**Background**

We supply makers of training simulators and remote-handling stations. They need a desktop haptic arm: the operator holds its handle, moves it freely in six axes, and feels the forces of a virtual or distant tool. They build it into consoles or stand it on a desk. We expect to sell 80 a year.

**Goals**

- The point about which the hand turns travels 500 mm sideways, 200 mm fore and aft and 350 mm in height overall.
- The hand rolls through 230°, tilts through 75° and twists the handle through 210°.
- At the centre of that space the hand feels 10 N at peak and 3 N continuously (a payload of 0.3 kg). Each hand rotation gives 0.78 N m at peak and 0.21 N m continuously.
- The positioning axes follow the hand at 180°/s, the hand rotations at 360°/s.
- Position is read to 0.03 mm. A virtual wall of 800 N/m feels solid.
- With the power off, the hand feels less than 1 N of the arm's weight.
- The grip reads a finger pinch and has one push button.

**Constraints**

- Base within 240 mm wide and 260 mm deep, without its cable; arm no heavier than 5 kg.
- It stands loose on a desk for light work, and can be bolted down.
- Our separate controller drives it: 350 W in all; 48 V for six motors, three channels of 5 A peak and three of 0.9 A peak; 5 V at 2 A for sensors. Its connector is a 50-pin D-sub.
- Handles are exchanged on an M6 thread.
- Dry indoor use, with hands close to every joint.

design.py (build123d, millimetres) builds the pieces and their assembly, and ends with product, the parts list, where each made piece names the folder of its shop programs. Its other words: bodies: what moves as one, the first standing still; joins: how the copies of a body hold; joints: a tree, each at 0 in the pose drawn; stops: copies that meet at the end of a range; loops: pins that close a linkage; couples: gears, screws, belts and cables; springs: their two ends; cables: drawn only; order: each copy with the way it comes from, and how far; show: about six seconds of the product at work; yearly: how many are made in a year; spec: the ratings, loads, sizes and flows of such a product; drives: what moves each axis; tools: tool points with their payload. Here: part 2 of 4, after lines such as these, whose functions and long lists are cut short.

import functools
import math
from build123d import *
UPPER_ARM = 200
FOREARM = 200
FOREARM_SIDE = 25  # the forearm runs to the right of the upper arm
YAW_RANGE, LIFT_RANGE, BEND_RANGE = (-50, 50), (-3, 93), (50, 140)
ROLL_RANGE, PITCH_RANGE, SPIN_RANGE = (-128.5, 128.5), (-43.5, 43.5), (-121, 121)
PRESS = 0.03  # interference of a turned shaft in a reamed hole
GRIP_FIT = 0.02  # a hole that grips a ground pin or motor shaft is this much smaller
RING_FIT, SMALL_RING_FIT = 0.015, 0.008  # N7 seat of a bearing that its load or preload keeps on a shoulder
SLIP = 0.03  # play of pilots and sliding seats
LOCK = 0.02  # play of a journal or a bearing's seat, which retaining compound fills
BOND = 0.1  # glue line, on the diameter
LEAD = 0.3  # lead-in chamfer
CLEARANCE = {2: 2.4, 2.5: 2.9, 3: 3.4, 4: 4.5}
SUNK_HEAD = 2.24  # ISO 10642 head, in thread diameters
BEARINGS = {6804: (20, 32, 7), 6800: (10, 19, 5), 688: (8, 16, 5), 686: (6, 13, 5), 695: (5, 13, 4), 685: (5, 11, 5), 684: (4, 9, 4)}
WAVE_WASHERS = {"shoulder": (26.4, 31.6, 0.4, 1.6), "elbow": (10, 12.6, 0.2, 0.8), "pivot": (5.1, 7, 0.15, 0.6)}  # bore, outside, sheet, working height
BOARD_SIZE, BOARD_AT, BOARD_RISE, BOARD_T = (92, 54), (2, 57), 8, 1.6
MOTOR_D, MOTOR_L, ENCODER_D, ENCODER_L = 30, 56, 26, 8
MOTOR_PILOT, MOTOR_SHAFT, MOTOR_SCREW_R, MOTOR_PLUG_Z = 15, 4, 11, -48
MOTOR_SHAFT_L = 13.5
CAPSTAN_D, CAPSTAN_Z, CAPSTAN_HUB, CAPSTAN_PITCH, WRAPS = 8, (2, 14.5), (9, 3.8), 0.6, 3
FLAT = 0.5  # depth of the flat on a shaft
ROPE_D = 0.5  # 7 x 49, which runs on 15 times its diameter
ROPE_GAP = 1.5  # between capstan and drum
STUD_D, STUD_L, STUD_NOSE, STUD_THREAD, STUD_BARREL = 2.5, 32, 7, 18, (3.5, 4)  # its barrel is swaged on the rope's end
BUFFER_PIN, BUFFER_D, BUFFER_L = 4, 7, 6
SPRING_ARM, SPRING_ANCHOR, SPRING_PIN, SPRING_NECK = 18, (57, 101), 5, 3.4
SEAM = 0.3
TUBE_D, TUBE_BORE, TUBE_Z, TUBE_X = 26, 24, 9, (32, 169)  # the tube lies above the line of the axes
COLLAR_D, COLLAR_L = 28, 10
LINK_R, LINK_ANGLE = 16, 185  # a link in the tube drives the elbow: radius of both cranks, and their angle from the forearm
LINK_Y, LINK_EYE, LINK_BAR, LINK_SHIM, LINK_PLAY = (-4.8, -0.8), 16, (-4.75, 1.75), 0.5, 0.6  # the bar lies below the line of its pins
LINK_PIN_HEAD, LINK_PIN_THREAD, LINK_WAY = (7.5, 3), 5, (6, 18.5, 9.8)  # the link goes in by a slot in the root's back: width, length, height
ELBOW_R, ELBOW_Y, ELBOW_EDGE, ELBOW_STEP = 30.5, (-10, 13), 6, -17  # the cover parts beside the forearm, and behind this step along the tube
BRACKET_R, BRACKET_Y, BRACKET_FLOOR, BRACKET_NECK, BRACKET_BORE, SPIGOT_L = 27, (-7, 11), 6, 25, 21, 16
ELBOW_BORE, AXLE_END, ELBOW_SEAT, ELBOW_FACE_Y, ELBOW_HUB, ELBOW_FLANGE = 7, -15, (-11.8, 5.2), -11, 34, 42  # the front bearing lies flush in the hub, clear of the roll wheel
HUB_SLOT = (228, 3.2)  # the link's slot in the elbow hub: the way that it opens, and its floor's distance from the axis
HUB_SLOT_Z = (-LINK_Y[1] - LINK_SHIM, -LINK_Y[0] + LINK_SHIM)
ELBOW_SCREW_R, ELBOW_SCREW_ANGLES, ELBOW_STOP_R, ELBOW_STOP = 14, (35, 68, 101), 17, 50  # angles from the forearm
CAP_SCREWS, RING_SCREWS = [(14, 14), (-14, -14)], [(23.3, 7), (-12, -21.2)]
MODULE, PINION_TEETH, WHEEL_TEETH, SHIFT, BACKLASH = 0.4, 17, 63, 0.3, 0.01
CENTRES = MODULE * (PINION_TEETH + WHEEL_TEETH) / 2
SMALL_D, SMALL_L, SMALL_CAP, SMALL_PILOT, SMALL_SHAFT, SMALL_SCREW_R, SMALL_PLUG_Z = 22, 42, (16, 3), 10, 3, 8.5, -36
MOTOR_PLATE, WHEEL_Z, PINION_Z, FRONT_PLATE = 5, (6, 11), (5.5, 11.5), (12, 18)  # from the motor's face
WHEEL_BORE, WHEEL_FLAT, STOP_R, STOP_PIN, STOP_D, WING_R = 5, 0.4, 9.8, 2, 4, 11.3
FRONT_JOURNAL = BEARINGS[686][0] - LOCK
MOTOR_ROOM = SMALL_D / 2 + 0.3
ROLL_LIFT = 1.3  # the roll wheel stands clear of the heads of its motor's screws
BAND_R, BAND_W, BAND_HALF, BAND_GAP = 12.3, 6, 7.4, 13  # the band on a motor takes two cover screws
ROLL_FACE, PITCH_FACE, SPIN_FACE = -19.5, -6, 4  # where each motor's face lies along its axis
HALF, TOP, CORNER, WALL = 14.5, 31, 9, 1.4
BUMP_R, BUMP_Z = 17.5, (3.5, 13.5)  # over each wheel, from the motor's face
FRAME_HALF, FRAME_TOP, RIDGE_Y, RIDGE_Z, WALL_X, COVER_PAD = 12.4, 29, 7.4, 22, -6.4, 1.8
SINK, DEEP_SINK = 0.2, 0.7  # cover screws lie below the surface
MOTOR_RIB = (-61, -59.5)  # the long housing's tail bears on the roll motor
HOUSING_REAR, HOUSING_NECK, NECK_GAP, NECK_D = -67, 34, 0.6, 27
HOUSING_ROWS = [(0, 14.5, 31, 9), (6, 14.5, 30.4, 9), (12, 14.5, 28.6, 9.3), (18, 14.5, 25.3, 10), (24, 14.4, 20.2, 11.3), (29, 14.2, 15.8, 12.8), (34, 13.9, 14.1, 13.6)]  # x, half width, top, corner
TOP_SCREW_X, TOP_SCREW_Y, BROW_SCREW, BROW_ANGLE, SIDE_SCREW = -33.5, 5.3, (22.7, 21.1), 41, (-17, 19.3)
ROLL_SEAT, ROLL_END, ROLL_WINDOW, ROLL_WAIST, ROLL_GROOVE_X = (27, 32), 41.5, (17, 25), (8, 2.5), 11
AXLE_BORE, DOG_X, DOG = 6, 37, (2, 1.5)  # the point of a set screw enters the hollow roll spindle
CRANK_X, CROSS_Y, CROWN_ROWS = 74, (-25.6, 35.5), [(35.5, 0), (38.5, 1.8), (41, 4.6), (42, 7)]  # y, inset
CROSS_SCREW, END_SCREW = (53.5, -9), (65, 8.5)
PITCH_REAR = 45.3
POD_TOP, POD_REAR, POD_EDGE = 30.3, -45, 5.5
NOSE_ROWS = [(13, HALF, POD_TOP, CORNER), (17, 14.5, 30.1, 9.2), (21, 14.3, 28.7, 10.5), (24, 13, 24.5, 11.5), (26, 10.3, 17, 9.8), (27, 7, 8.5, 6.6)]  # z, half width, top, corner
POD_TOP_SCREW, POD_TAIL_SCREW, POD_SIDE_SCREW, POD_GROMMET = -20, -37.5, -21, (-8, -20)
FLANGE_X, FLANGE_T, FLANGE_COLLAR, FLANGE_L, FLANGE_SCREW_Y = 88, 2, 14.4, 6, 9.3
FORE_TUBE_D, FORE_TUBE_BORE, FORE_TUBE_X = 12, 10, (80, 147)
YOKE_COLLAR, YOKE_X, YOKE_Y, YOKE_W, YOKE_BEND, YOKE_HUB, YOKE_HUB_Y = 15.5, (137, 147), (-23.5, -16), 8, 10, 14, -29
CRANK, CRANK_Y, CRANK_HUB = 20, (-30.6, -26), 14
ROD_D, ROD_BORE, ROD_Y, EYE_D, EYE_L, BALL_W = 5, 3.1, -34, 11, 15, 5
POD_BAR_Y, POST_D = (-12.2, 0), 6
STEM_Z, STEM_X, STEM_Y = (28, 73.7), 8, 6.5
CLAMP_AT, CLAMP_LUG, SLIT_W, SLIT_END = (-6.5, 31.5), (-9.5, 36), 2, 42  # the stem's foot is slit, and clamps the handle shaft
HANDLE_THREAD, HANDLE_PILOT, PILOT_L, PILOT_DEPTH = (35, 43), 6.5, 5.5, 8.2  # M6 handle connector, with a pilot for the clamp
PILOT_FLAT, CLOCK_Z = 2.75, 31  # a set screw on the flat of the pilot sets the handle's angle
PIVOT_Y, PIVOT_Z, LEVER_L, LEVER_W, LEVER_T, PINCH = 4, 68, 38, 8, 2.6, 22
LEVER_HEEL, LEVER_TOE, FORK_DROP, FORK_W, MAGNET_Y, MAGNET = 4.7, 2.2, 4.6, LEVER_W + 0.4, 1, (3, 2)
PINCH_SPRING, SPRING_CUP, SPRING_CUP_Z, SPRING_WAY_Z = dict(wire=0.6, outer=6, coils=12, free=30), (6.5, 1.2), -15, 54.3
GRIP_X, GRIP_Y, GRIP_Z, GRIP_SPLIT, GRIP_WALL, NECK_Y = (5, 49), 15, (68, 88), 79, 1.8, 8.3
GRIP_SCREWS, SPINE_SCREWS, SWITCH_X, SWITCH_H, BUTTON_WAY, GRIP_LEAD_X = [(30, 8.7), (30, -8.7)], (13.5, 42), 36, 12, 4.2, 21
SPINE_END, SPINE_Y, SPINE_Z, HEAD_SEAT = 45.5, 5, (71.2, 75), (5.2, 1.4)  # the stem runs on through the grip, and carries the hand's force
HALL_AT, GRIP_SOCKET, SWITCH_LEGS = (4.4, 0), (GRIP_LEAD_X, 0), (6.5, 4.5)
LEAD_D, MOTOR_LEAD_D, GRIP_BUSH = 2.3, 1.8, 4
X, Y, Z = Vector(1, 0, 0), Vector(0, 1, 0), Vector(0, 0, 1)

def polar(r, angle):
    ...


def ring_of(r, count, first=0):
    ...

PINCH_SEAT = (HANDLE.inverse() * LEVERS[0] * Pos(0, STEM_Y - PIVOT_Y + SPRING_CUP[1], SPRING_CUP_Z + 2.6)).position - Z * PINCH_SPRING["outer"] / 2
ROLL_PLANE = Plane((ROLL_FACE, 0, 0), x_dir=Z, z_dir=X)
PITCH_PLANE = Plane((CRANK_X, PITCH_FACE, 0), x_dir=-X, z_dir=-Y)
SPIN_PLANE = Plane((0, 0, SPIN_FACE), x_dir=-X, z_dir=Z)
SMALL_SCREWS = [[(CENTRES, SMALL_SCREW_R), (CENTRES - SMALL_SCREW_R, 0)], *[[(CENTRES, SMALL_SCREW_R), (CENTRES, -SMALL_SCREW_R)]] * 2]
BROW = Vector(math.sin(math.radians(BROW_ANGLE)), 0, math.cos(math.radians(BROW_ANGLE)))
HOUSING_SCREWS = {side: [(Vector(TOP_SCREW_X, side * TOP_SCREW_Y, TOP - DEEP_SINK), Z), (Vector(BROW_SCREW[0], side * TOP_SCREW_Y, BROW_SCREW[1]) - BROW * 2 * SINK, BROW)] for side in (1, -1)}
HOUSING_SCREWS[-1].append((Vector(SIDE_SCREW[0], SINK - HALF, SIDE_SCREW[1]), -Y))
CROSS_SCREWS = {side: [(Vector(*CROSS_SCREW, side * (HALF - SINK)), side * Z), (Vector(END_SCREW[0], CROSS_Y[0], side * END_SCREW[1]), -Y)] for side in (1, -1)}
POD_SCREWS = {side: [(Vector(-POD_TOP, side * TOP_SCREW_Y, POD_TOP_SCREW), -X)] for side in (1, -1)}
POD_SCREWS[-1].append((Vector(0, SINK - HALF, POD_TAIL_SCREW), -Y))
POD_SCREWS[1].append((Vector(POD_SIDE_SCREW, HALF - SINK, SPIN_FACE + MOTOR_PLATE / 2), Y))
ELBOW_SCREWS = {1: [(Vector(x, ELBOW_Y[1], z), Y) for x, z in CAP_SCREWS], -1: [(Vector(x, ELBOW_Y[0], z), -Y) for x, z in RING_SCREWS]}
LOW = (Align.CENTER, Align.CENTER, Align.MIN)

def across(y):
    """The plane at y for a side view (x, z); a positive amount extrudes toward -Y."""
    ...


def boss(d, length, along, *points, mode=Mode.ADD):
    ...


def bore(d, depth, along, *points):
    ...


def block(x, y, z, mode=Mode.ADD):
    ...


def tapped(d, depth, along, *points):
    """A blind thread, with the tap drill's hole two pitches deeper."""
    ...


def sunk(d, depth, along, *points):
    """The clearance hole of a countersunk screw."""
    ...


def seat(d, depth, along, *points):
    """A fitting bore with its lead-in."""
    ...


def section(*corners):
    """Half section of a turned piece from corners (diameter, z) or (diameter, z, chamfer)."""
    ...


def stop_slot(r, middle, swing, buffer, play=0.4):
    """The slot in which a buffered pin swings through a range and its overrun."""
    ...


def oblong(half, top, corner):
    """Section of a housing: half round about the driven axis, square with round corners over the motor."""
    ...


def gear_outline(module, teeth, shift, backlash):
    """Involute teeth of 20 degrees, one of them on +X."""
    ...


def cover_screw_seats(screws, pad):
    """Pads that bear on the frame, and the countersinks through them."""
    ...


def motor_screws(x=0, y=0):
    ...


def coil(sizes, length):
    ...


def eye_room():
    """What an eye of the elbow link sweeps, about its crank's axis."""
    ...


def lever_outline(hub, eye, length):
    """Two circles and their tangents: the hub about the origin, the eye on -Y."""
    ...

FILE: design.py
def make_elbow_link():  # lies on z = 0, with its pins on X
    _, outer, width = BEARINGS[695]
    with BuildPart() as link:
        with BuildSketch() as outline:
            with Locations((0, 0), (UPPER_ARM, 0)):
                Circle(LINK_EYE / 2)
            with Locations((0, LINK_BAR[0])):
                Rectangle(UPPER_ARM, LINK_BAR[1] - LINK_BAR[0], align=(Align.MIN, Align.MIN))
            fillet([v for v in outline.vertices() if 1 < v.X < UPPER_ARM - 1], 4)
        extrude(amount=width)
        seat(outer + LOCK, width, -Z, (0, 0, width), (UPPER_ARM, 0, width))
    return link.part


def make_elbow_hub():  # z runs toward the forearm from the arm's middle, X along the forearm
    _, outer, width = BEARINGS[6800]
    back, front, face, tight = -ELBOW_SEAT[1], -ELBOW_SEAT[0], -ELBOW_FACE_Y, outer - RING_FIT
    low, high = HUB_SLOT_Z
    with BuildPart() as hub:
        revolve(section((tight, back, LEAD), (ELBOW_FLANGE, back, LEAD), (ELBOW_FLANGE, low), (ELBOW_HUB, low), (ELBOW_HUB, face, LEAD), (outer + 3 - SLIP, face), (outer + 3 - SLIP, face + 0.8, LEAD),
                        (tight, face + 0.8, LEAD), (tight, front - width), (outer - 2, front - width), (outer - 2, back + width), (tight, back + width)), Axis.Z)
        with Locations(Rot(0, 0, HUB_SLOT[0]) * Pos(HUB_SLOT[1], 0, low)):
            Box(ELBOW_HUB, ELBOW_FLANGE, high - low, align=(Align.MIN, Align.CENTER, Align.MIN), mode=Mode.SUBTRACT)
        with BuildSketch(Plane.XY.offset(face)):  # way of the link's pin
            SlotCenterPoint(polar(LINK_R + 2, LINK_ANGLE), polar(LINK_R, LINK_ANGLE), LINK_PIN_HEAD[0] + 1)
        extrude(amount=high - face, mode=Mode.SUBTRACT)
        bore(4, low - back, Z, (*polar(LINK_R, LINK_ANGLE), back))
        tapped(3, 7, -Z, *[(*polar(ELBOW_SCREW_R, a), face) for a in ELBOW_SCREW_ANGLES])
        bore(BUFFER_PIN - GRIP_FIT, BUFFER_L + 2, Z, (*polar(ELBOW_STOP_R, ELBOW_STOP), back))
        with Locations((*polar(ELBOW_STOP_R, ELBOW_STOP), back + BUFFER_L + 2)):  # the drill's point runs out in the hub's side
            Cone(1.9, 0, 1.1, align=LOW, mode=Mode.SUBTRACT)
    return hub.part


CLIP_GROOVE = (9.6, 1.1)  # DIN 471, 10 mm
CLIP_Y = ELBOW_SEAT[0] - WAVE_WASHERS["elbow"][3]  # the circlip's inner face


def make_elbow_bracket():  # bonded into the tube; its hollow axle carries the forearm
    near, far = BRACKET_Y
    tube_end, cup_x, d = TUBE_X[1] - UPPER_ARM, -18.5, BEARINGS[6800][0]
    with BuildPart() as bracket:
        with BuildSketch(across(far)):
            Circle(BRACKET_R)
            with Locations((cup_x, 0)):
                Rectangle(20, 60, align=(Align.MAX, Align.CENTER), mode=Mode.SUBTRACT)
        extrude(amount=far - near)
        block((cup_x, 0), (near, -near), (0, TUBE_Z + BRACKET_NECK / 2))
        boss(BRACKET_NECK, cup_x - tube_end, X, (tube_end, 0, TUBE_Z))
        boss(TUBE_BORE - BOND, SPIGOT_L, -X, (tube_end, 0, TUBE_Z))
        block((tube_end + 3, 0), (near - 10, near), (-30, 30), Mode.SUBTRACT)
        block((tube_end + 3, 0), (far, far + 10), (-30, 30), Mode.SUBTRACT)
        bore(ELBOW_FLANGE + 1.5, BRACKET_FLOOR - near, Y, (0, near, 0))
        extrude(across(near) * eye_room(), amount=LINK_Y[1] + LINK_PLAY - near, dir=Y, mode=Mode.SUBTRACT)
        bore(BRACKET_BORE, SPIGOT_L - tube_end - 12, X, (tube_end - SPIGOT_L, 0, TUBE_Z))
        boss(d + 2.6, BRACKET_FLOOR - ELBOW_SEAT[1], Y, (0, ELBOW_SEAT[1], 0))
        boss(d - SLIP, ELBOW_SEAT[1] - AXLE_END, -Y, (0, ELBOW_SEAT[1], 0))
        chamfer(bracket.faces().sort_by(Axis.Y)[0].edges(), LEAD)
        bore(d + 1, CLIP_GROOVE[1], Y, (0, CLIP_Y - 1, 0))
        boss(CLIP_GROOVE[0], CLIP_GROOVE[1], Y, (0, CLIP_Y - 1, 0))
        bore(ELBOW_BORE, 40, -Y, (0, far, 0))
        with BuildSketch(across(far)):  # channel of the leads, from the tube to the axle
            SlotCenterPoint((-7, TUBE_Z / 2), (0, 0), ELBOW_BORE + 1)
            SlotCenterPoint((-19, TUBE_Z), (-14, TUBE_Z), ELBOW_BORE + 1)
        extrude(amount=far - BRACKET_FLOOR - 1, mode=Mode.SUBTRACT)
        extrude(across(far) * stop_slot(ELBOW_STOP_R, ELBOW_STOP - sum(BEND_RANGE) / 2, BEND_RANGE, BUFFER_D), amount=far - BRACKET_FLOOR, dir=-Y, mode=Mode.SUBTRACT)
        bore(2, far - BRACKET_FLOOR, -Y, *[(x, far, z) for x, z in CAP_SCREWS])
        tapped(2, 4, Y, *[(x, near, z) for x, z in RING_SCREWS])
    return bracket.part


def make_collar():
    with BuildPart() as collar:
        revolve(section((TUBE_D + BOND, 0), (COLLAR_D, 0, LEAD), (COLLAR_D, COLLAR_L), (TUBE_D + BOND, COLLAR_L, LEAD)), Axis.Z)
    return collar.part


@functools.cache
def elbow_skin(inset):
    near, far, start = ELBOW_Y[0] + inset, ELBOW_Y[1] - inset, TUBE_X[1] - UPPER_ARM + 0.2
    neck = COLLAR_D / 2 + 0.3 - inset
    with BuildPart(mode=Mode.PRIVATE) as skin:
        boss(2 * (ELBOW_R - inset), far - near, Y, (0, near, 0))
        fillet(skin.faces().sort_by(Axis.Y)[-1].edges(), ELBOW_EDGE - inset)
        fillet(skin.faces().sort_by(Axis.Y)[0].edges(), 2 - inset)
        with BuildPart():  # the neck that meets the collar
            boss(2 * neck, 22 + inset, X, (start - inset, 0, TUBE_Z))
            with BuildSketch():
                Polygon((-40, -neck - 1), (start + 3 - inset / 3, -neck - 1), (start + 9 - inset / 3, near + 0.2), (0, near + 0.2), (0, far - 0.2), (start + 9 - inset / 3, far - 0.2), (start + 3 - inset / 3, neck + 1), (-40, neck + 1), align=None)
            extrude(amount=30, both=True, mode=Mode.INTERSECT)
    return skin.part


def elbow_cover(side):
    with BuildPart() as cover:
        add(elbow_skin(0))
        add(elbow_skin(WALL), mode=Mode.SUBTRACT)
        with BuildSketch():
            Polygon((-50, 0), (ELBOW_STEP, 0), (ELBOW_STEP, BRACKET_Y[0]), (50, BRACKET_Y[0]), (50, 30), (-50, 30), align=None)
        extrude(amount=50, both=True, mode=Mode.INTERSECT if side > 0 else Mode.SUBTRACT)
        if side < 0:
            bore(ELBOW_HUB + 2, 20, -Y, (0, 0, 0))
        cover_screw_seats(ELBOW_SCREWS[side], abs(ELBOW_Y[side > 0] - BRACKET_Y[side > 0]))
    return cover.part


def make_elbow_cap():
    return elbow_cover(1)


def make_elbow_ring():  # closes the round cover toward the forearm
    return elbow_cover(-1)


# ================================================================ wrist drives
def d_bore(d, flat):
    """A bore for a shaft with a flat toward +X."""
    with BuildSketch(mode=Mode.PRIVATE) as outline:
        Circle(d / 2)
        with Locations((d / 2 - flat, 0)):
            Rectangle(d, d, align=(Align.MIN, Align.CENTER), mode=Mode.SUBTRACT)
    return outline.sketch


def make_pinion():
    with BuildPart() as pinion:
        extrude(gear_outline(MODULE, PINION_TEETH, SHIFT, BACKLASH).moved(Pos(0, 0, PINION_Z[0])), amount=PINION_Z[1] - PINION_Z[0], dir=Z)
        extrude(d_bore(SMALL_SHAFT + SLIP, FLAT), amount=PINION_Z[1], dir=Z, mode=Mode.SUBTRACT)
    return pinion.part


def make_wheel():
    width = WHEEL_Z[1] - WHEEL_Z[0]
    with BuildPart() as wheel:
        extrude(gear_outline(MODULE, WHEEL_TEETH, -SHIFT, BACKLASH).moved(Pos(0, 0, WHEEL_Z[0])), amount=width, dir=Z)
        extrude(d_bore(WHEEL_BORE, WHEEL_FLAT), amount=WHEEL_Z[1], dir=Z, mode=Mode.SUBTRACT)  # the flat clocks the stop pin to the link
        bore(STOP_PIN - GRIP_FIT, width, Z, (-STOP_R, 0, WHEEL_Z[0]))
        bore(5, width, Z, *[(*p, WHEEL_Z[0]) for p in ring_of(7.2, 4, 45)])
    return wheel.part


def make_motor_band():  # X points away from the driven axis
    with BuildPart() as band:
        with BuildSketch() as outline:
            Circle(BAND_R)
            Rectangle(BAND_R, 2 * BAND_HALF, align=(Align.MIN, Align.CENTER))
            fillet([v for v in outline.vertices() if 5 < v.X < BAND_R - 1], 3.2)
            Circle((SMALL_D + BOND) / 2, mode=Mode.SUBTRACT)
            Rectangle(2 * BAND_R, BAND_GAP, align=(Align.MAX, Align.CENTER), mode=Mode.SUBTRACT)
        extrude(amount=BAND_W / 2, both=True)
        bore(2, 5, -X, (BAND_R, TOP_SCREW_Y, 0), (BAND_R, -TOP_SCREW_Y, 0))
    return band.part


def wheel_end(lift=0):
    """What the three wrist shafts share: the small bearing's journal, the wheel's seat and its shoulder."""
    journal, hub = BEARINGS[684][0] - LOCK, WHEEL_BORE - SLIP
    return [(0, 1), (journal, 1, LEAD), (journal, MOTOR_PLATE), (hub, MOTOR_PLATE, 0.2), (hub, WHEEL_Z[1] + lift), (FRONT_JOURNAL, WHEEL_Z[1] + lift, 0.2)]


def wheel_flat(lift=0):
    block(((WHEEL_BORE - SLIP) / 2 - WHEEL_FLAT, WHEEL_BORE), (-WHEEL_BORE, WHEEL_BORE), (MOTOR_PLATE, WHEEL_Z[1] + lift), Mode.SUBTRACT)


def drive_seats(plane, screws, front=True):
    """Motor seat and bearing seats of a wrist drive, cut into its frame."""
    at, way = plane.from_local_coords, plane.z_dir
    _, outer, width = BEARINGS[684]
    bore(SMALL_PILOT + SLIP, MOTOR_PLATE, way, at((CENTRES, 0, 0)))
    bore(CLEARANCE[2], MOTOR_PLATE, way, *[at((*p, 0)) for p in screws])
    seat(outer - SMALL_RING_FIT, width, -way, at((0, 0, MOTOR_PLATE)))
    bore(outer - 2, MOTOR_PLATE, -way, at((0, 0, MOTOR_PLATE)))
    if front:
        sunk(2, MOTOR_PLATE, -way, *[at((*p, MOTOR_PLATE)) for p in screws])
        _, outer, width = BEARINGS[686]
        seat(outer + LOCK, width, -way, at((0, 0, FRONT_PLATE[1])))
        bore(outer - 1.6, FRONT_PLATE[1] - FRONT_PLATE[0], way, at((0, 0, FRONT_PLATE[0])))


def front_plate(swing, reach, ears=False):
    """The plate that carries a wrist shaft's large bearing; the wheel's buffered pin swings round its boss."""
    with BuildSketch() as plate:
        Circle(WING_R)
        Rectangle(reach, 11, align=(Align.MIN, Align.CENTER))
        if ears:
            Rectangle(12.5, 2 * WING_R - 0.4, align=(Align.MIN, Align.CENTER))
        add(stop_slot(STOP_R, 180, swing, STOP_D), mode=Mode.SUBTRACT)
    return plate.sketch


def bump(plane, inset):
    """The round swelling of a housing over its wheel."""
    ring = Solid.make_cylinder(BUMP_R - inset, BUMP_Z[1] - BUMP_Z[0] - 2 * inset, plane.offset(BUMP_Z[0] + inset))
    return ring if inset else ring.fillet(1.8, ring.edges().filter_by(GeomType.CIRCLE))


# ================================================================ forearm
@functools.cache
def housing_skin(inset):
    with BuildPart(mode=Mode.PRIVATE) as skin:
        extrude(Plane.YZ * oblong(HALF - inset, TOP - inset, CORNER - inset), amount=-HOUSING_REAR - inset, dir=-X)
        fillet(skin.faces().sort_by(Axis.X)[0].edges(), 5 - inset)
        rows = []
        for k, (x, half, top, corner) in enumerate(HOUSING_ROWS):
            before, after = HOUSING_ROWS[max(k - 1, 0)], HOUSING_ROWS[min(k + 1, len(HOUSING_ROWS) - 1)]
            deep = inset * (math.hypot(1, (after[2] - before[2]) / (after[0] - before[0])) if 0 < x < HOUSING_NECK else 1)
            rows.append(Plane.YZ.offset(x) * oblong(half - inset, top - deep, corner - deep))
        loft(rows)
        with BuildPart():
            add(bump(ROLL_PLANE, inset))
            block((-30, 0), (-30, HALF - 0.3 - inset), (-30, 30), Mode.INTERSECT)
    return skin.part


def housing_half(side):
    with BuildPart() as cover:
        add(housing_skin(0))
        add(housing_skin(WALL), mode=Mode.SUBTRACT)
        block(MOTOR_RIB, (WALL - HALF - 0.5, HALF - WALL + 0.5), (CENTRES - 8, CENTRES + 8))
        bore(SMALL_D + 0.05, MOTOR_RIB[1] - MOTOR_RIB[0], X, (MOTOR_RIB[0], 0, CENTRES))
        block((-80, 50), (side * SEAM / 3, side * 30), (-30, 40), Mode.INTERSECT)
        if side > 0:  # opening toward the elbow hub
            bore(ELBOW_HUB + 2, 10, Y, (0, HALF - 4, 0))
        cover_screw_seats(HOUSING_SCREWS[side][:1], TOP - DEEP_SINK - CENTRES - BAND_R)
        cover_screw_seats(HOUSING_SCREWS[side][1:2], COVER_PAD)
        cover_screw_seats(HOUSING_SCREWS[side][2:], HALF - SINK - FRAME_HALF)
    return cover.part


def make_outer_housing():
    return housing_half(-1)


def make_inner_housing():
    return housing_half(1)


def make_forearm_frame():
    face_y, outer, neck_x = FOREARM_SIDE + ELBOW_FACE_Y, BEARINGS[6800][1], ROLL_SEAT[0] - 3
    brow = HOUSING_SCREWS[1][1][0] - BROW * COVER_PAD
    slope = lambda x: brow.Z - (x - brow.X) * BROW.X / BROW.Z
    with BuildPart() as frame:
        with BuildSketch(Plane.XZ):  # ridge, from the motor plate down to the neck
            with BuildLine():
                Polyline((ROLL_FACE, RIDGE_Z), (ROLL_FACE, FRAME_TOP), (2, FRAME_TOP), (14, slope(14)), (neck_x + 2, slope(neck_x + 2)), (neck_x + 2, 9), (neck_x, 9), (neck_x, 11), (11, RIDGE_Z), close=True)
            make_face()
        extrude(amount=RIDGE_Y, both=True)
        with BuildSketch(across(FRAME_HALF)):  # side wall
            Polygon((WALL_X, -3), (neck_x, -3), (neck_x, 9.5), (17, 17), (8, 24.5), (WALL_X, 24.5), align=None)
        extrude(amount=FRAME_HALF - RIDGE_Y)
        with BuildSketch(across(face_y)):  # pad that bears on the elbow hub
            Circle(ELBOW_HUB / 2)
            with Locations((WALL_X, -3)):
                Rectangle(40, 40, align=(Align.MIN, Align.MIN), mode=Mode.INTERSECT)
        extrude(amount=face_y - FRAME_HALF + 1)
        with BuildSketch(Plane.YZ.offset(ROLL_FACE)):  # motor plate
            with Locations((0, CENTRES)):
                RectangleRounded(2 * FRAME_HALF, 17.5, 2)
            Circle(WING_R)
            add(stop_slot(STOP_R, -90, ROLL_RANGE, STOP_D), mode=Mode.SUBTRACT)
        extrude(amount=MOTOR_PLATE)
        boss(24, ROLL_SEAT[1] - neck_x, X, (neck_x, 0, 0))
        drive_seats(ROLL_PLANE, SMALL_SCREWS[0], front=False)
        seat(outer + LOCK, ROLL_SEAT[1] - ROLL_SEAT[0], -X, (ROLL_SEAT[1], 0, 0))
        bore(outer - 2, ROLL_SEAT[1] - neck_x, X, (neck_x, 0, 0))
        bore(outer + 3, 1, -Y, (0, face_y, 0))
        bore(outer - 1.4, face_y - RIDGE_Y, -Y, (0, face_y, 0))
        bore(CLEARANCE[3], face_y - RIDGE_Y, -Y, *[(x, face_y, z) for x, z in (polar(ELBOW_SCREW_R, a) for a in ELBOW_SCREW_ANGLES)])
        for side in (1, -1):
            bore(2, 9, -BROW, HOUSING_SCREWS[side][1][0])
        tapped(2, 4, Y, (SIDE_SCREW[0], -FRAME_HALF, SIDE_SCREW[1]))
    return frame.part


def make_roll_spindle():  # z as for the roll drive
    d = BEARINGS[6800][0]
    thick, shoulder, end = (x - ROLL_FACE for x in (ROLL_WINDOW[0] - 1, ROLL_SEAT[0], ROLL_END))
    first, last, groove, waist = (x - ROLL_FACE for x in (*ROLL_WINDOW, ROLL_GROOVE_X, ROLL_WAIST[1]))
    with BuildPart() as spindle:
        revolve(section(*wheel_end(ROLL_LIFT), (FRONT_JOURNAL, waist - 2), (ROLL_WAIST[0], waist), (ROLL_WAIST[0], thick - 3), (d + 2, thick), (d + 2, shoulder),
                        (d - LOCK, shoulder), (d - LOCK, end, LEAD), (AXLE_BORE, end, LEAD), (AXLE_BORE, first + 1), (0, first + 1)), Axis.Z)
        wheel_flat(ROLL_LIFT)
        with BuildSketch(Plane.YZ):  # the wrist's leads enter here
            with Locations((0, (first + last) / 2 + 0.5)):
                SlotOverall(last - first, 4.4, rotation=90)
        extrude(amount=d, mode=Mode.SUBTRACT)
        with BuildSketch(Plane.YZ.offset(ROLL_WAIST[0] / 2 - 0.2)):  # they come along this groove, clear of the frame at any roll
            with Locations((0, (groove + last) / 2)):
                SlotOverall(last - groove, 4.4, rotation=90)
        extrude(amount=d, mode=Mode.SUBTRACT)
        bore(DOG[0], d, X, (0, 0, DOG_X - ROLL_FACE))
    return spindle.part


# ================================================================ roll link
def cross_plane(y):
    return Plane((CRANK_X, y, 0), x_dir=Z, z_dir=-Y)


NOSE_PAD = ((-12.8, 13.5), 9.4, FLANGE_X + 1.5)  # the flat round the tube flange: y, half height, front


@functools.cache
def cross_skin(inset):
    with BuildPart(mode=Mode.PRIVATE) as skin:
        extrude(cross_plane(CROSS_Y[1]) * oblong(HALF - inset, TOP - inset, CORNER - inset), amount=CROSS_Y[1] - CROSS_Y[0] - inset, dir=-Y)
        fillet(skin.faces().sort_by(Axis.Y)[0].edges(), 2.5 - inset)
        loft([cross_plane(y - inset * k / CROWN_ROWS[-1][1]) * oblong(HALF - inset - k, TOP - inset - k, CORNER - inset - k) for y, k in CROWN_ROWS])
        with BuildSketch():  # the neck flares into the housing
            with BuildLine():
                start, r = HOUSING_NECK + NECK_GAP - inset, NECK_D / 2 - inset
                Polyline((CRANK_X - 20, r + 0.8), (CRANK_X - 20, 0), (start, 0), (start, r), (HOUSING_NECK + 5, r))
                TangentArc((HOUSING_NECK + 5, r), (CRANK_X - 28, r + 0.8), tangent=(1, 0))
                Line((CRANK_X - 28, r + 0.8), (CRANK_X - 20, r + 0.8))
            make_face()
        revolve(axis=Axis.X)
        add(bump(PITCH_PLANE, inset))
        with BuildPart() as pad:
            (right, left), half, front = NOSE_PAD
            block((CRANK_X, front - inset), (right + inset, left - inset), (inset - half, half - inset))
            if not inset:
                fillet(pad.edges(), 1.3)
    return skin.part


def flange_outline(grow=0):
    with BuildSketch() as outline:
        RectangleRounded(2 * (FLANGE_SCREW_Y + 2.3 + grow), FLANGE_COLLAR + 0.6 + 2 * grow, 3 + grow)
    return outline.sketch


def cross_half(side):
    with BuildPart() as cover:
        add(cross_skin(0))
        add(cross_skin(WALL), mode=Mode.SUBTRACT)
        block((20, 100), (-40, 50), (0, side * 30), Mode.INTERSECT)
        block((FLANGE_X - 3, FLANGE_X + 6), (-FLANGE_SCREW_Y - 2.6, FLANGE_SCREW_Y + 2.6), (-7.9, 7.9), Mode.SUBTRACT)
        bore(9, 4, Y, (CRANK_X, CROSS_Y[0] - 1, 0))
        cover_screw_seats(CROSS_SCREWS[side][:1], HALF - SINK - FRAME_HALF - 0.3)
        cover_screw_seats(CROSS_SCREWS[side][1:], PITCH_FACE - FRONT_PLATE[1] - CROSS_Y[0])
        if side < 0:  # the lead passes under the motor in this groove
            bore(2 * (HALF - WALL + 0.5), 4, Y, (CRANK_X - CENTRES, 11, 0))
    return cover.part


def make_cross_top():
    return cross_half(1)


def make_cross_bottom():
    return cross_half(-1)


def make_pitch_frame():
    plate_y, ring_y, rear, half, neck = PITCH_FACE - MOTOR_PLATE, 8.5, PITCH_REAR, FRAME_HALF + 0.3, 17
    motor_x, nose_y = CRANK_X - CENTRES, FLANGE_SCREW_Y + 2.3
    with BuildPart() as frame:
        with BuildSketch(across(ring_y)) as ring:  # motor plate and the ring round the motor
            side = [(rear, neck / 2), (rear + 5, half), (motor_x + 9, half), (motor_x + 16, 7.6), (FLANGE_X, 7.6)]
            Polygon(*[(x, -z) for x, z in side], *side[::-1], align=None)
            fillet([v for v in ring.vertices() if motor_x < v.X < FLANGE_X - 1], 6)
        extrude(amount=ring_y - plate_y)
        block((FLANGE_X - 8, FLANGE_X), (ring_y, nose_y), (-7.6, 7.6))
        block((rear, motor_x - 6), (PITCH_FACE - FRONT_PLATE[0], plate_y), (-5.5, 5.5))
        extrude(PITCH_PLANE.offset(FRONT_PLATE[0]) * front_plate(PITCH_RANGE, CRANK_X - rear, ears=True), amount=FRONT_PLATE[1] - FRONT_PLATE[0], dir=-Y)
        boss(neck - 0.4, rear - ROLL_SEAT[1] - 0.8, -X, (rear, 0, 0))
        boss(12.6, 1, X, (ROLL_SEAT[1], 0, 0))
        bore(2 * MOTOR_ROOM, 30, Y, (motor_x, PITCH_FACE, 0))
        drive_seats(PITCH_PLANE, SMALL_SCREWS[1])
        seat(BEARINGS[6800][0], ROLL_END - ROLL_SEAT[1] + 0.3, X, (ROLL_SEAT[1], 0, 0))
        bore(AXLE_BORE, motor_x - 8 - ROLL_SEAT[1], X, (ROLL_SEAT[1], 0, 0))
        bore(3, 10, Z, (DOG_X, 0, 0))
        with BuildSketch(across(ring_y)):  # the lead's ways: one lays the spindle's end bare, the other stops short of the tube's socket
            with Locations((rear + 0.5, 0), (FLANGE_X - 15, 0)):
                RectangleRounded(12, 6.6, 3.2)
        extrude(amount=ring_y + 1, mode=Mode.SUBTRACT)
        seat(FORE_TUBE_D + BOND, FLANGE_X - FORE_TUBE_X[0], -X, (FLANGE_X, 0, 0))
        bore(6, 12, -X, (FLANGE_X, 0, 0))
        tapped(2, 5, -X, *[(FLANGE_X, s * FLANGE_SCREW_Y, 0) for s in (1, -1)])
        for side in (1, -1):
            tapped(2, 4.2, -side * Z, (*CROSS_SCREW, side * half))
            bore(2, FRONT_PLATE[1] - FRONT_PLATE[0], Y, (END_SCREW[0], PITCH_FACE - FRONT_PLATE[1], side * END_SCREW[1]))
    return frame.part


def make_crank_shaft():  # z as for the pitch drive
    hub, end = PITCH_FACE - CRANK_Y[1], PITCH_FACE - CRANK_Y[0]
    with BuildPart() as shaft:
        revolve(section(*wheel_end(), (FRONT_JOURNAL, FRONT_PLATE[1]), (8, FRONT_PLATE[1]), (8, hub), (6, hub), (6, end, LEAD), (0, end)), Axis.Z)
        wheel_flat()
        block((3 - FLAT, 4), (-4, 4), (hub + 0.4, end), Mode.SUBTRACT)
    return shaft.part


def make_crank():
    near, far = CRANK_Y
    with BuildPart() as crank:
        extrude(across(far) * lever_outline(CRANK_HUB / 2, 4, CRANK), amount=far - near, dir=-Y)
        boss(5, near - ROD_Y - BALL_W / 2, -Y, (0, near, -CRANK))
        seat(6.02, far - near, -Y, (0, far, 0))
        bore(3, 10, -Y, (0, far, -CRANK))
        bore(3, 10, -X, (0, (near + far) / 2, 0))
    return crank.part


def make_tube_flange():
    with BuildPart() as flange:
        extrude(flange_outline(), amount=FLANGE_T)
        boss(FLANGE_COLLAR, FLANGE_L, Z, (0, 0, 0))
        seat(FORE_TUBE_D + BOND, FLANGE_L, -Z, (0, 0, FLANGE_L))
        bore(CLEARANCE[2], FLANGE_T, Z, (FLANGE_SCREW_Y, 0, 0), (-FLANGE_SCREW_Y, 0, 0))
    return flange.part


def make_yoke():
    outer_y, inner_y = YOKE_Y
    back = YOKE_X[0] + 2
    with BuildPart() as yoke:
        with BuildSketch() as arm:
            Polygon((back, 0), (back, outer_y), (FOREARM, outer_y), (FOREARM, inner_y), (YOKE_X[1], inner_y), (YOKE_X[1], 0), align=None)
            fillet(arm.vertices().sort_by_distance((back, outer_y))[0], YOKE_BEND)
            fillet(arm.vertices().sort_by_distance((YOKE_X[1], inner_y))[0], 3.2)
        extrude(amount=YOKE_W / 2, both=True)
        boss(YOKE_COLLAR, YOKE_X[1] - YOKE_X[0], X, (YOKE_X[0], 0, 0))
        boss(YOKE_HUB, inner_y - YOKE_HUB_Y, -Y, (FOREARM, inner_y, 0))
        fillet(yoke.edges(Select.NEW).filter_by(Axis.Y), 3.2)
        seat(FORE_TUBE_D + BOND, YOKE_X[1] - YOKE_X[0], X, (YOKE_X[0], 0, 0))
        for y, way in ((inner_y, -Y), (YOKE_HUB_Y, Y)):  # a bearing from each side, against the shoulder between them
            seat(BEARINGS[685][1] - SMALL_RING_FIT, BEARINGS[685][2], way, (FOREARM, y, 0))
        bore(BEARINGS[685][1] - 2, inner_y - YOKE_HUB_Y, -Y, (FOREARM, inner_y, 0))
    return yoke.part


# ================================================================ pod
def pod_plane(z):
    return Plane((0, 0, z), x_dir=Y, z_dir=Z)

@functools.cache
def pod_skin(inset):
    with BuildPart(mode=Mode.PRIVATE) as skin:
        extrude(pod_plane(NOSE_ROWS[0][0]) * oblong(HALF - inset, POD_TOP - inset, CORNER - inset), amount=NOSE_ROWS[0][0] - POD_REAR - inset, dir=-Z)
        fillet(skin.faces().sort_by(Axis.Z)[0].edges(), POD_EDGE - inset)
        last = len(NOSE_ROWS) - 1
        turns = [polar(inset, 80 * (k / last) ** 1.3) for k in range(last + 1)]
        loft([pod_plane(z - up) * oblong(half - out, top - out, corner - out) for (z, half, top, corner), (out, up) in zip(NOSE_ROWS, turns)])
        with BuildPart() as swelling:  # runs out into the nose, flat toward the yoke
            boss(2 * (BUMP_R - inset), 13.5 - 2 * inset, Z, (0, 0, SPIN_FACE + BUMP_Z[0] + inset))
            fillet(swelling.faces().sort_by(Axis.Z)[-1].edges(), 5.5 - inset)
            if not inset:
                fillet(swelling.faces().sort_by(Axis.Z)[0].edges(), 1.8)
            block((-30, 30), (YOKE_Y[1] + 0.5 + inset, 30), (0, 30), Mode.INTERSECT)
    return skin.part


def pod_half(side):
    with BuildPart() as cover:
        add(pod_skin(0))
        add(pod_skin(WALL), mode=Mode.SUBTRACT)
        block((-40, 30), (0, side * 30), (-60, 40), Mode.INTERSECT)
        bore(9, 10, -Z, (0, 0, STEM_Z[0]))
        cover_screw_seats(POD_SCREWS[side][:1], POD_TOP - POD_RIDGE)
        if side < 0:
            cover_screw_seats(POD_SCREWS[side][1:], HALF - SINK + POD_BAR_Y[0])
            bore(POST_D + 2.8, 20, -Y, (0, 0, 0), (0, 0, -CRANK))
        else:
            cover_screw_seats(POD_SCREWS[side][1:], HALF - SINK - FRAME_HALF)
            bore(7, 20, Y, (POD_GROMMET[0], 0, POD_GROMMET[1]))
    return cover.part


POD_RIDGE = CENTRES + BAND_R


def make_pod_right():
    return pod_half(-1)


def make_pod_left():
    return pod_half(1)


def make_pod_frame():
    plate_z, front = SPIN_FACE + MOTOR_PLATE, [SPIN_FACE + z for z in FRONT_PLATE]
    with BuildPart() as frame:
        extrude(pod_plane(SPIN_FACE) * oblong(FRAME_HALF, POD_RIDGE, CORNER - 2.3), amount=MOTOR_PLATE, dir=Z)
        with BuildSketch(Plane.YZ):  # bar for the pivot axle and the rod post, with a tail for the cover
            Polygon((POD_BAR_Y[0], POD_TAIL_SCREW - 3), (-8, POD_TAIL_SCREW - 3), (-8, -CRANK - 5), (POD_BAR_Y[1], -CRANK - 5), (POD_BAR_Y[1], SPIN_FACE), (POD_BAR_Y[0], SPIN_FACE), align=None)
        extrude(amount=4.4, both=True)
        block((-POD_RIDGE, -CENTRES - 6), (-5.5, 5.5), (plate_z, front[0]))
        extrude(SPIN_PLANE.offset(FRONT_PLATE[0]) * front_plate(SPIN_RANGE, POD_RIDGE), amount=front[1] - front[0], dir=Z)
        with BuildSketch(Plane.XZ):  # follows the nose
            Polygon((-POD_TOP, front[0] - 1.5), (-19, front[1]), (-19, front[1] + 1), (-POD_TOP, front[1] + 1), align=None)
        extrude(amount=10, both=True, mode=Mode.SUBTRACT)
        drive_seats(SPIN_PLANE, SMALL_SCREWS[2])
        seat(POST_D, -POD_BAR_Y[0], Y, (0, POD_BAR_Y[0], 0), (0, POD_BAR_Y[0], -CRANK))
        bore(2, 5, Y, (0, POD_BAR_Y[0], POD_TAIL_SCREW))
        tapped(2, 4, -Y, (POD_SIDE_SCREW, FRAME_HALF, SPIN_FACE + MOTOR_PLATE / 2))
    return frame.part


def post_foot():
    """The end of a post that is pressed into the pod's frame; z runs outward from the handle's axis."""
    return [(0, 0.5), (POST_D + PRESS, 0.5, 0.5), (POST_D + PRESS, -POD_BAR_Y[0]), (POST_D + 2, -POD_BAR_Y[0])]


PIVOT_END = WAVE_WASHERS["pivot"][3] - YOKE_HUB_Y  # the axle's washer seats here, so that only the wave washer loads the balls


def make_pivot_axle():
    d, shoulder, end = BEARINGS[685][0], -YOKE_Y[1], PIVOT_END
    with BuildPart() as axle:
        revolve(section(*post_foot(), (POST_D + 2, shoulder - 0.6), (d + 1.6, shoulder - 0.6), (d + 1.6, shoulder), (d - LOCK, shoulder), (d - LOCK, end, LEAD), (0, end)), Axis.Z)
        tapped(3, 7, -Z, (0, 0, end))
    return axle.part


def make_rod_post():
    end = -ROD_Y - BALL_W / 2
    with BuildPart() as post:
        revolve(section(*post_foot(), (POST_D + 2, HALF + 1), (POST_D, HALF + 2), (POST_D, end - 1.5), (5, end - 1), (5, end), (0, end)), Axis.Z)
        tapped(3, 7, -Z, (0, 0, end))
    return post.part


def make_handle_shaft():  # z as for the handle drive; it ends in the M6 handle connector
    collar, end = STEM_Z[0] - SPIN_FACE, HANDLE_THREAD[1] - SPIN_FACE
    with BuildPart() as shaft:
        revolve(section(*wheel_end(), (FRONT_JOURNAL, FRONT_PLATE[1]), (8, FRONT_PLATE[1]), (8, collar), (HANDLE_PILOT - SLIP, collar), (HANDLE_PILOT - SLIP, collar + PILOT_L), (6, collar + PILOT_L + 0.4),
                        (6, end, 0.7), (0, end)), Axis.Z)
        wheel_flat()
        block((-HANDLE_PILOT, -PILOT_FLAT), (-HANDLE_PILOT, HANDLE_PILOT), (collar + 0.5, collar + PILOT_L + 0.4), Mode.SUBTRACT)
    return shaft.part


# ================================================================ handle
def make_stem():
    (start, end), (lug_x, lug_z), (under, top) = STEM_Z, CLAMP_LUG, SPINE_Z
    fork, gap = PIVOT_Z - FORK_DROP, FORK_W / 2
    with BuildPart() as stem:
        with BuildSketch(Plane.XZ) as side:
            Polygon((lug_x, start), (STEM_X - 2, start), (STEM_X - 2, fork - 8), (STEM_X, fork - 6), (STEM_X, under), (SPINE_END, under), (SPINE_END, top), (STEM_X + 4, top), (STEM_X + 1, end),
                    (gap, end), (gap, fork), (-gap, fork), (-gap, end), (-STEM_X, end), (-STEM_X, lug_z + 4), (lug_x, lug_z), align=None)
            fillet([v for v in side.vertices() if v.X < 1 - STEM_X], 1.2)
            fillet(side.vertices().sort_by_distance((STEM_X, under))[0], 1.6)
        extrude(amount=STEM_Y, both=True)
        with BuildSketch(Plane.XY.offset(top)):
            with Locations(*[(STEM_X + 4 + SPINE_END / 2, s * (SPINE_Y + 4)) for s in (1, -1)]):
                RectangleRounded(SPINE_END, 8, 3.2)
        extrude(amount=under - top, mode=Mode.SUBTRACT)
        seat(HANDLE_PILOT, PILOT_DEPTH, Z, (0, 0, start))
        tapped(6, HANDLE_THREAD[1] - start + 2, Z, (0, 0, start))
        with BuildSketch(Plane.YZ):
            with Locations((0, start)):
                SlotOverall(2 * (SLIT_END - start), SLIT_W, rotation=90)
        extrude(amount=lug_x, mode=Mode.SUBTRACT)
        bore(CLEARANCE[2.5], STEM_Y, -Y, (CLAMP_AT[0], 0, CLAMP_AT[1]))
        bore(2.5, STEM_Y, Y, (CLAMP_AT[0], 0, CLAMP_AT[1]))
        bore(PINCH_SPRING["outer"] + 3, 2 * STEM_Y, Y, (0, -STEM_Y, SPRING_WAY_Z))
        bore(STOP_PIN - GRIP_FIT, 2 * STEM_X + 1, X, *[(-STEM_X, s * PIVOT_Y, PIVOT_Z) for s in (1, -1)])
        bore(3, STEM_X, X, (0, 0, CLOCK_Z))
        bore(2.5, top - under, Z, *[(x, 0, under) for x in SPINE_SCREWS])
        bore(BUTTON_WAY, top - under, Z, (SWITCH_X, 0, under))
    return stem.part


def make_lever():
    """A pinch lever, shut, about its pivot. Shut, its blade lies on the stem; open, its toe stands on the fork's floor."""
    inner = STEM_Y - PIVOT_Y
    outer, under = inner + LEVER_T, 1.9 - FORK_DROP
    toe = [Vector(y, -FORK_DROP).rotate(Axis.Z, -PINCH) for y in (-LEVER_TOE, 0)]
    with BuildPart() as lever:
        with BuildSketch(Plane.YZ) as side:
            Polygon((inner, -LEVER_L), (outer, -LEVER_L), (outer, LEVER_HEEL - 2.2), (outer - 2.2, LEVER_HEEL), (-1.3, LEVER_HEEL), (-3, 2), *toe, (0, under), (inner, under), align=None)
            fillet(side.vertices().group_by(Axis.Y)[0], 1)
            fillet([v for v in side.vertices() if abs(v.Y - under) < 0.01], 1.6)
        extrude(amount=LEVER_W / 2, both=True)
        bore(STOP_PIN + SLIP, LEVER_W, X, (-LEVER_W / 2, 0, 0))
        bore(*SPRING_CUP, Y, (0, inner, SPRING_CUP_Z))
        bore(MAGNET[0] + BOND, MAGNET[1], -Z, (0, MAGNET_Y, LEVER_HEEL))
    return lever.part


def make_pinch_spring():
    return coil(PINCH_SPRING, 2 * PINCH_SEAT.Y)


@functools.cache
def grip_skin(inset):
    top, bottom = GRIP_X[0] + inset, GRIP_X[1] - inset
    wide, neck = GRIP_Y - inset, NECK_Y - inset
    with BuildPart(mode=Mode.PRIVATE) as skin:
        with BuildSketch(Plane.XY.offset(GRIP_Z[0] + inset)) as plan:  # bottle outline
            Polygon((-10, -neck), (6 + inset / 2, -neck), (13 + inset / 2, -wide), (bottom, -wide), (bottom, wide), (13 + inset / 2, wide), (6 + inset / 2, neck), (-10, neck), align=None)
            fillet([v for v in plan.vertices() if 10 < v.X < 20], 9 - inset)
            fillet([v for v in plan.vertices() if 5 < v.X < 8], 5 + inset)
        extrude(amount=GRIP_Z[1] - GRIP_Z[0] - 2 * inset)
        fillet([e for e in skin.edges() if abs(e.center().Y) > 1 and e.bounding_box().size.Z < 0.1], 5 - inset)
        fillet(skin.faces().sort_by(Axis.X)[-1].edges(), 2.2 - inset)
        with BuildSketch(Plane.XZ):  # the neck slopes up to the stem
            Polygon((-20, STEM_Z[1]), (-4.5 + inset, STEM_Z[1]), (-4.5 + inset, GRIP_SPLIT - 3.5 - inset / 2), (top - 1, GRIP_Z[1] - inset / 2), (top - 1, 100), (-20, 100), align=None)
            with Locations((STEM_X + 0.3, STEM_Z[1] - inset)):
                Rectangle(40, 20, align=(Align.MAX, Align.MAX))
        extrude(amount=20, both=True, mode=Mode.SUBTRACT)
    return skin.part


def grip_board_outline():
    with BuildSketch() as outline:
        Polygon((2, -5), (11, -5), (17, -11.8), (45, -11.8), (45, 11.8), (17, 11.8), (11, 5), (2, 5), align=None)
        with Locations(*GRIP_SCREWS):
            Circle(1.35, mode=Mode.SUBTRACT)
        with Locations((SWITCH_X, 0)):
            with GridLocations(*SWITCH_LEGS, 2, 2):
                Circle(0.5, mode=Mode.SUBTRACT)
    return outline.sketch


def grip_half(side):
    """The palm shell (side 1) or the finger shell (side -1); the board is clamped between their bosses."""
    with BuildPart() as shell:
        add(grip_skin(0))
        add(grip_skin(GRIP_WALL), mode=Mode.SUBTRACT)
        block((-20, STEM_X + 0.3), (-20, 20), (60, STEM_Z[1]), Mode.SUBTRACT)
        with BuildSketch(Plane.XZ):
            Polygon((STEM_X + 0.3, 60), (60, 60), (60, GRIP_SPLIT), (STEM_X + 0.3, GRIP_SPLIT), align=None)
        extrude(amount=20, both=True, mode=Mode.SUBTRACT if side > 0 else Mode.INTERSECT)
        if side > 0:
            boss(6.6, GRIP_Z[1] - GRIP_SPLIT - BOARD_T - 1, Z, *[(*p, GRIP_SPLIT + BOARD_T) for p in GRIP_SCREWS])
            bore(3.5 + BOND, 4.5, Z, *[(*p, GRIP_SPLIT + BOARD_T) for p in GRIP_SCREWS])  # for M2.5 inserts
        else:
            with BuildPart():  # a solid bed, in which the stem's spine is bonded and screwed
                add(grip_skin(GRIP_WALL / 2))
                block((STEM_X + 0.3, GRIP_X[1]), (-SPINE_Y - 3, SPINE_Y + 3), (GRIP_Z[0], STEM_Z[1]), Mode.INTERSECT)
            boss(7, GRIP_SPLIT - GRIP_Z[0] - 1, -Z, *[(*p, GRIP_SPLIT) for p in GRIP_SCREWS])
            block((0, SPINE_END + 0.2), (-SPINE_Y - BOND, SPINE_Y + BOND), (SPINE_Z[0], SPINE_Z[1] + 0.2), Mode.SUBTRACT)
            block((0, STEM_X + 7), (-STEM_Y - 0.2, STEM_Y + 0.2), (SPINE_Z[0], SPINE_Z[1] + 0.2), Mode.SUBTRACT)
            block((0, STEM_X + 1.7), (-STEM_Y - 0.2, STEM_Y + 0.2), (GRIP_Z[0], SPINE_Z[0]), Mode.SUBTRACT)
            under = [(*p, GRIP_Z[0]) for p in GRIP_SCREWS + [(x, 0) for x in SPINE_SCREWS]]
            bore(CLEARANCE[2.5], GRIP_SPLIT - GRIP_Z[0], Z, *under)
            bore(HEAD_SEAT[0], GRIP_SCREW_Z - GRIP_Z[0], Z, *under[:2])
            bore(*HEAD_SEAT, Z, *under[2:])
            bore(BUTTON_WAY, SPINE_Z[0] - GRIP_Z[0], Z, (SWITCH_X, 0, GRIP_Z[0]))
            with BuildSketch(across(GRIP_Y)):  # the lead's bush lifts out of this notch, plug and all
                with Locations((GRIP_LEAD_X, GRIP_SPLIT)):
                    SlotOverall(2 * GRIP_BUSH, GRIP_BUSH, rotation=90)
            extrude(amount=GRIP_WALL + 1, mode=Mode.SUBTRACT)
    return shell.part


GRIP_SCREW_Z = GRIP_SPLIT - 3


def make_palm_shell():
    return grip_half(1)


def make_finger_shell():
    return grip_half(-1)


def make_grip_board():
    with BuildPart() as board:
        extrude(grip_board_outline(), amount=BOARD_T, dir=Z)
    return board.part


# ================================================================ bought parts, to their sizes
KEYS = {2: 1.5, 2.5: 2, 3: 2.5, 4: 3}  # hexagon keys


def turned(*corners):
    with BuildPart() as piece:
        revolve(section(*corners), Axis.Z)
    return piece.part


def sleeve(hole, outer, length):
    return turned((hole, 0), (outer, 0), (outer, length), (hole, length))


def socket_screw(d, length, head, key, depth):
    with BuildPart() as screw:
        revolve(section((0, -length), (d, -length, 0.1 * d), *head), Axis.Z)
        with BuildSketch(Plane.XY.offset(head[-1][1])):
            RegularPolygon(key / 2, 6, major_radius=False)
        extrude(amount=-depth, mode=Mode.SUBTRACT)
    return screw.part


@functools.cache
def make_sunk_screw(d, length):  # ISO 10642
    return socket_screw(d, length, [(d, -0.62 * d), (SUNK_HEAD * d, 0), (0, 0)], 0.65 * d, 0.44 * d)


@functools.cache
def make_cap_screw(d, length):  # ISO 4762
    head = 1.5 * d + (1 if d > 2 else 0.8)
    return socket_screw(d, length, [(d, 0), (head, 0), (head, d, 0.1 * d), (0, d)], KEYS[d], 0.55 * d)


@functools.cache
def make_button_screw(length, d=3):  # ISO 7380
    head, high, key = {2.5: (4.7, 1.4, 1.5), 3: (5.7, 1.65, 2)}[d]
    return socket_screw(d, length, [(d, 0), (head, 0), (head, 0.15 * high), (0.91 * head, 0.42 * high), (0.42 * head, high), (0, high)], key, d / 3)


@functools.cache
def make_set_screw(d, length):  # ISO 4026
    return socket_screw(d, length, [(d, 0), (0, 0)], d / 2, d / 2)


def make_dog_screw():  # ISO 4028, M3 x 5
    with BuildPart() as screw:
        add(make_set_screw(3, 5 - DOG[1]))
        boss(DOG[0] - SLIP, DOG[1], Z, (0, 0, -5))
    return screw.part


def make_link_pin():  # shoulder screw; its shoulder seats on z = 0
    (d, _, width), (head, high) = BEARINGS[695], LINK_PIN_HEAD
    under = width + LINK_SHIM
    return socket_screw(4, LINK_PIN_THREAD, [(4, 0), (d - LOCK, 0), (d - LOCK, under), (head, under), (head, under + high, LEAD), (0, under + high)], 2.5, 2)


def make_wave_washer(bore, outer, sheet, high):  # three waves, at its working height
    wave = (high - sheet) / 2
    rims = [Edge.make_spline([(*polar(d / 2, a), wave + polar(wave, 3 * a)[0]) for a in range(0, 360, 10)], periodic=True) for d in (bore, outer)]
    with BuildPart() as washer:
        extrude(Face.make_surface_from_curves(*rims), amount=sheet, dir=Z)
    return washer.part


def make_rope_stud():  # the rope enters at z = 0; drawn without the flats that hold it while its nut is turned
    d, length = STUD_BARREL
    return turned((0, 0), (d, 0, 0.5), (d, length), (STUD_D, length), (STUD_D, STUD_L, LEAD), (0, STUD_L))


@functools.cache
def make_dowel(d, length):  # ISO 2338 and ISO 8734
    return turned((0, 0), (d, 0, 0.1 * d), (d, length, 0.1 * d), (0, length))


def make_spring_pin(neck, shank):  # screws in by M4; the spring's hook lies in the neck under its head
    with BuildPart() as pin:
        revolve(section((0, -shank), (4, -shank, 0.4), (4, 0), (SPRING_PIN, 0), (SPRING_PIN, neck - 1.7), (SPRING_NECK, neck - 1.2), (SPRING_NECK, neck + 1.2), (SPRING_PIN + 2, neck + 1.2),
                        (SPRING_PIN + 2, neck + 2.5, 0.5), (0, neck + 2.5)), Axis.Z)
        add(make_nut(4, 7, 3))
    return pin.part


def make_nut(d, flats, height):
    with BuildPart() as nut:
        with BuildSketch():
            RegularPolygon(flats / 2, 6, major_radius=False, rotation=30)
            Circle(d / 2, mode=Mode.SUBTRACT)
        extrude(amount=height)
    return nut.part


def make_spindle_nut():  # M20 x 1; its nose bears on the inner ring only
    d = BEARINGS[6804][0]
    with BuildPart() as nut:
        revolve(section((d, -4), (26, -4, 0.4), (26, -0.6), (23.4, -0.6), (23.4, 0), (d, 0)), Axis.Z)
        with PolarLocations(13, 4):
            Box(2.6, 3, 8, mode=Mode.SUBTRACT)
    return nut.part


def make_circlip():  # DIN 471, 10 x 1
    with BuildPart() as clip:
        with BuildSketch():
            with Locations((0, 0.35)):
                Circle(6.25)
            with Locations((-2.7, -5.9), (2.7, -5.9)):
                Circle(1.5)
                Circle(0.75, mode=Mode.SUBTRACT)
            Circle(CLIP_GROOVE[0] / 2, mode=Mode.SUBTRACT)
            Rectangle(2.6, 10, align=(Align.CENTER, Align.MAX), mode=Mode.SUBTRACT)
        extrude(amount=1)
    return clip.part


@functools.cache
def make_standoff(length):  # M3, with a stud of 6
    with BuildPart() as standoff:
        with BuildSketch():
            RegularPolygon(2.75, 6, major_radius=False)
        extrude(amount=length)
        boss(3, 6, -Z, (0, 0, 0))
        bore(3, 6, -Z, (0, 0, length))
    return standoff.part


def make_insert(d):  # 4 long
    return turned((d, -4), (d + 1, -4), (d + 1, 0), (d, 0))


@functools.cache
def make_inner_ring(size):
    d, outer, width = BEARINGS[size]
    return sleeve(d, d + 0.32 * (outer - d), width)


@functools.cache
def make_outer_ring(size):
    d, outer, width = BEARINGS[size]
    hole = d + 0.36 * (outer - d)
    return turned((hole, 0), (outer, 0, 0.3), (outer, width, 0.3), (hole, width))


def make_motor():  # z along the shaft from the face
    with BuildPart() as motor:
        revolve(section((0, -MOTOR_L - ENCODER_L), (ENCODER_D, -MOTOR_L - ENCODER_L, 1), (ENCODER_D, -MOTOR_L), (MOTOR_D, -MOTOR_L, 0.5), (MOTOR_D, 0, 0.5), (MOTOR_PILOT, 0), (MOTOR_PILOT, 1.5, 0.2),
                        (MOTOR_SHAFT + 0.06, 1.5), (MOTOR_SHAFT + 0.06, -20), (0, -20)), Axis.Z)
        bore(3, 6, -Z, *motor_screws())
        block((MOTOR_D / 2 - 2, MOTOR_D / 2 + 4), (-6, 6), (MOTOR_PLUG_Z - 3, MOTOR_PLUG_Z + 3))  # keyed socket for winding and encoder
    return motor.part


def flatted_shaft(d, start, flat, end):
    with BuildPart() as shaft:
        revolve(section((0, start), (d, start), (d, end, 0.2), (0, end)), Axis.Z)
        block((d / 2 - FLAT, d), (-d, d), (flat, end), Mode.SUBTRACT)
    return shaft.part


def make_motor_shaft():
    return flatted_shaft(MOTOR_SHAFT, -20, CAPSTAN_Z[0], MOTOR_SHAFT_L)


def make_gear_motor():  # z along the shaft from the face
    cap, end = SMALL_CAP[0], -SMALL_L - SMALL_CAP[1]
    with BuildPart() as motor:
        revolve(section((0, end), (cap, end, 0.5), (cap, -SMALL_L), (SMALL_D, -SMALL_L, 0.5), (SMALL_D, -14.3), (SMALL_D - 0.6, -14), (SMALL_D, -13.7), (SMALL_D, 0, 0.3), (SMALL_PILOT, 0), (SMALL_PILOT, 2, 0.2),
                        (SMALL_SHAFT + 0.06, 2), (SMALL_SHAFT + 0.06, -10), (0, -10)), Axis.Z)
        bore(2, 4, -Z, *ring_of(SMALL_SCREW_R, 4))
        with Locations(Rot(0, 0, 45) * Pos(SMALL_D / 2 + 1, 0, SMALL_PLUG_Z)):
            Box(3.6, 4.4, 6)  # keyed socket for winding and encoder
    return motor.part


def make_gear_motor_shaft():
    return flatted_shaft(SMALL_SHAFT, -10, PINION_Z[0], PINION_Z[1])


def rope_along(edges, d):
    path = Wire(edges)
    return sweep(Plane(path @ 0, z_dir=path % 0) * Face(Wire.make_circle(d / 2)), path)


@functools.cache
def make_drive_rope(drum_r, middle):
    """The drum is at the origin and the capstan on +X; the rope crosses over between them."""
    # One open rope, wrapped three times in the capstan's groove, with an eyelet and a stud on its ends; here a closed band at mid travel
    big, small, rise = drum_r + ROPE_D / 2, CAPSTAN_D / 2 + ROPE_D / 2, WRAPS * CAPSTAN_PITCH
    capstan = X * (drum_r + ROPE_GAP + CAPSTAN_D / 2)
    leave = math.degrees(math.acos((big + small) / capstan.X))
    with BuildPart() as rope:
        boss(CAPSTAN_D + 2 * ROPE_D + 0.1, rise + 0.8, Z, capstan + Z * (middle - rise / 2 - 0.4))
        bore(CAPSTAN_D - 0.02, rise + 0.8, Z, capstan + Z * (middle - rise / 2 - 0.4))
        block((-big - 0.4, -drum_r + 0.01), (-0.4, 0.4), (middle - rise / 2 - 0.4, middle + rise / 2 + 0.4))
        for side in (1, -1):
            lap = [Vector(*polar(big, side * a), middle + side * rise / 2) for a in (180, 90, leave)]
            add(rope_along([Edge.make_three_point_arc(*lap), Edge.make_line(lap[2], capstan + Vector(*polar(-small, side * leave), lap[2].Z))], ROPE_D))
    return rope.part


BALL_D, EYE_W, SHANK_D, SHANK_THREAD = 6.8, 3.8, 6.4, 8


def make_rod_end():  # the ball's bore runs along Z, the shank along X
    with BuildPart() as eye:
        Cylinder(EYE_D / 2, EYE_W)
        fillet(eye.edges().filter_by(GeomType.CIRCLE), 0.6)
        revolve(section((0, 3.6), (EYE_W - 0.2, 3.6), (SHANK_D, 7), (SHANK_D, EYE_L, 0.4), (0, EYE_L)).moved(Rot(0, 90, 0)), Axis.X)
        bore(3, SHANK_THREAD, -X, (EYE_L, 0, 0))
        Sphere(BALL_D / 2 + 0.03, mode=Mode.SUBTRACT)
    return eye.part


def make_rod_end_ball():
    with BuildPart() as ball:
        Sphere(BALL_D / 2)
        Box(BALL_D, BALL_D, BALL_W, mode=Mode.INTERSECT)
        Cylinder(1.5, BALL_W, mode=Mode.SUBTRACT)
    return ball.part


def make_stud():  # M3 x 16
    return turned((0, -16), (3, -16, 0.3), (3, 0, 0.3), (0, 0))


def make_button_body():  # 16 mm, short body; the head seats on z = 0
    return turned((0, -17), (13, -17), (13, -12), (16, -12), (16, 0), (18.5, 0), (18.5, 2, 0.6), (14.2, 2), (14.2, -2.5), (0, -2.5))


def make_button_cap():
    return turned((0, -1), (14, -1), (14, 2.3, 0.4), (0, 2.5))


def make_gland():  # M20 x 1.5; it seats on z = 0
    with BuildPart() as gland:
        revolve(section((10.2, -9), (20, -9, 0.7), (20, 0), (23, 0), (23, 20), (20, 24.5), (14, 27), (10.2, 27)), Axis.Z)
        add(make_nut(20, 25, 6))
        add(make_nut(20, 25, 10).moved(Pos(0, 0, 7.5)))
    return gland.part


def make_controller_plug():  # lies on the desk; the lead enters along X
    with BuildPart() as plug:
        with BuildSketch():
            Polygon((0, -9), (12, -9), (26, -33.5), (42, -33.5), (42, 33.5), (26, 33.5), (12, 9), (0, 9), align=None)
        extrude(amount=19)
        fillet(plug.edges().filter_by(Axis.Z), 3)
        block((42, 48), (-26.4, 26.4), (4, 15))
    return plug.part
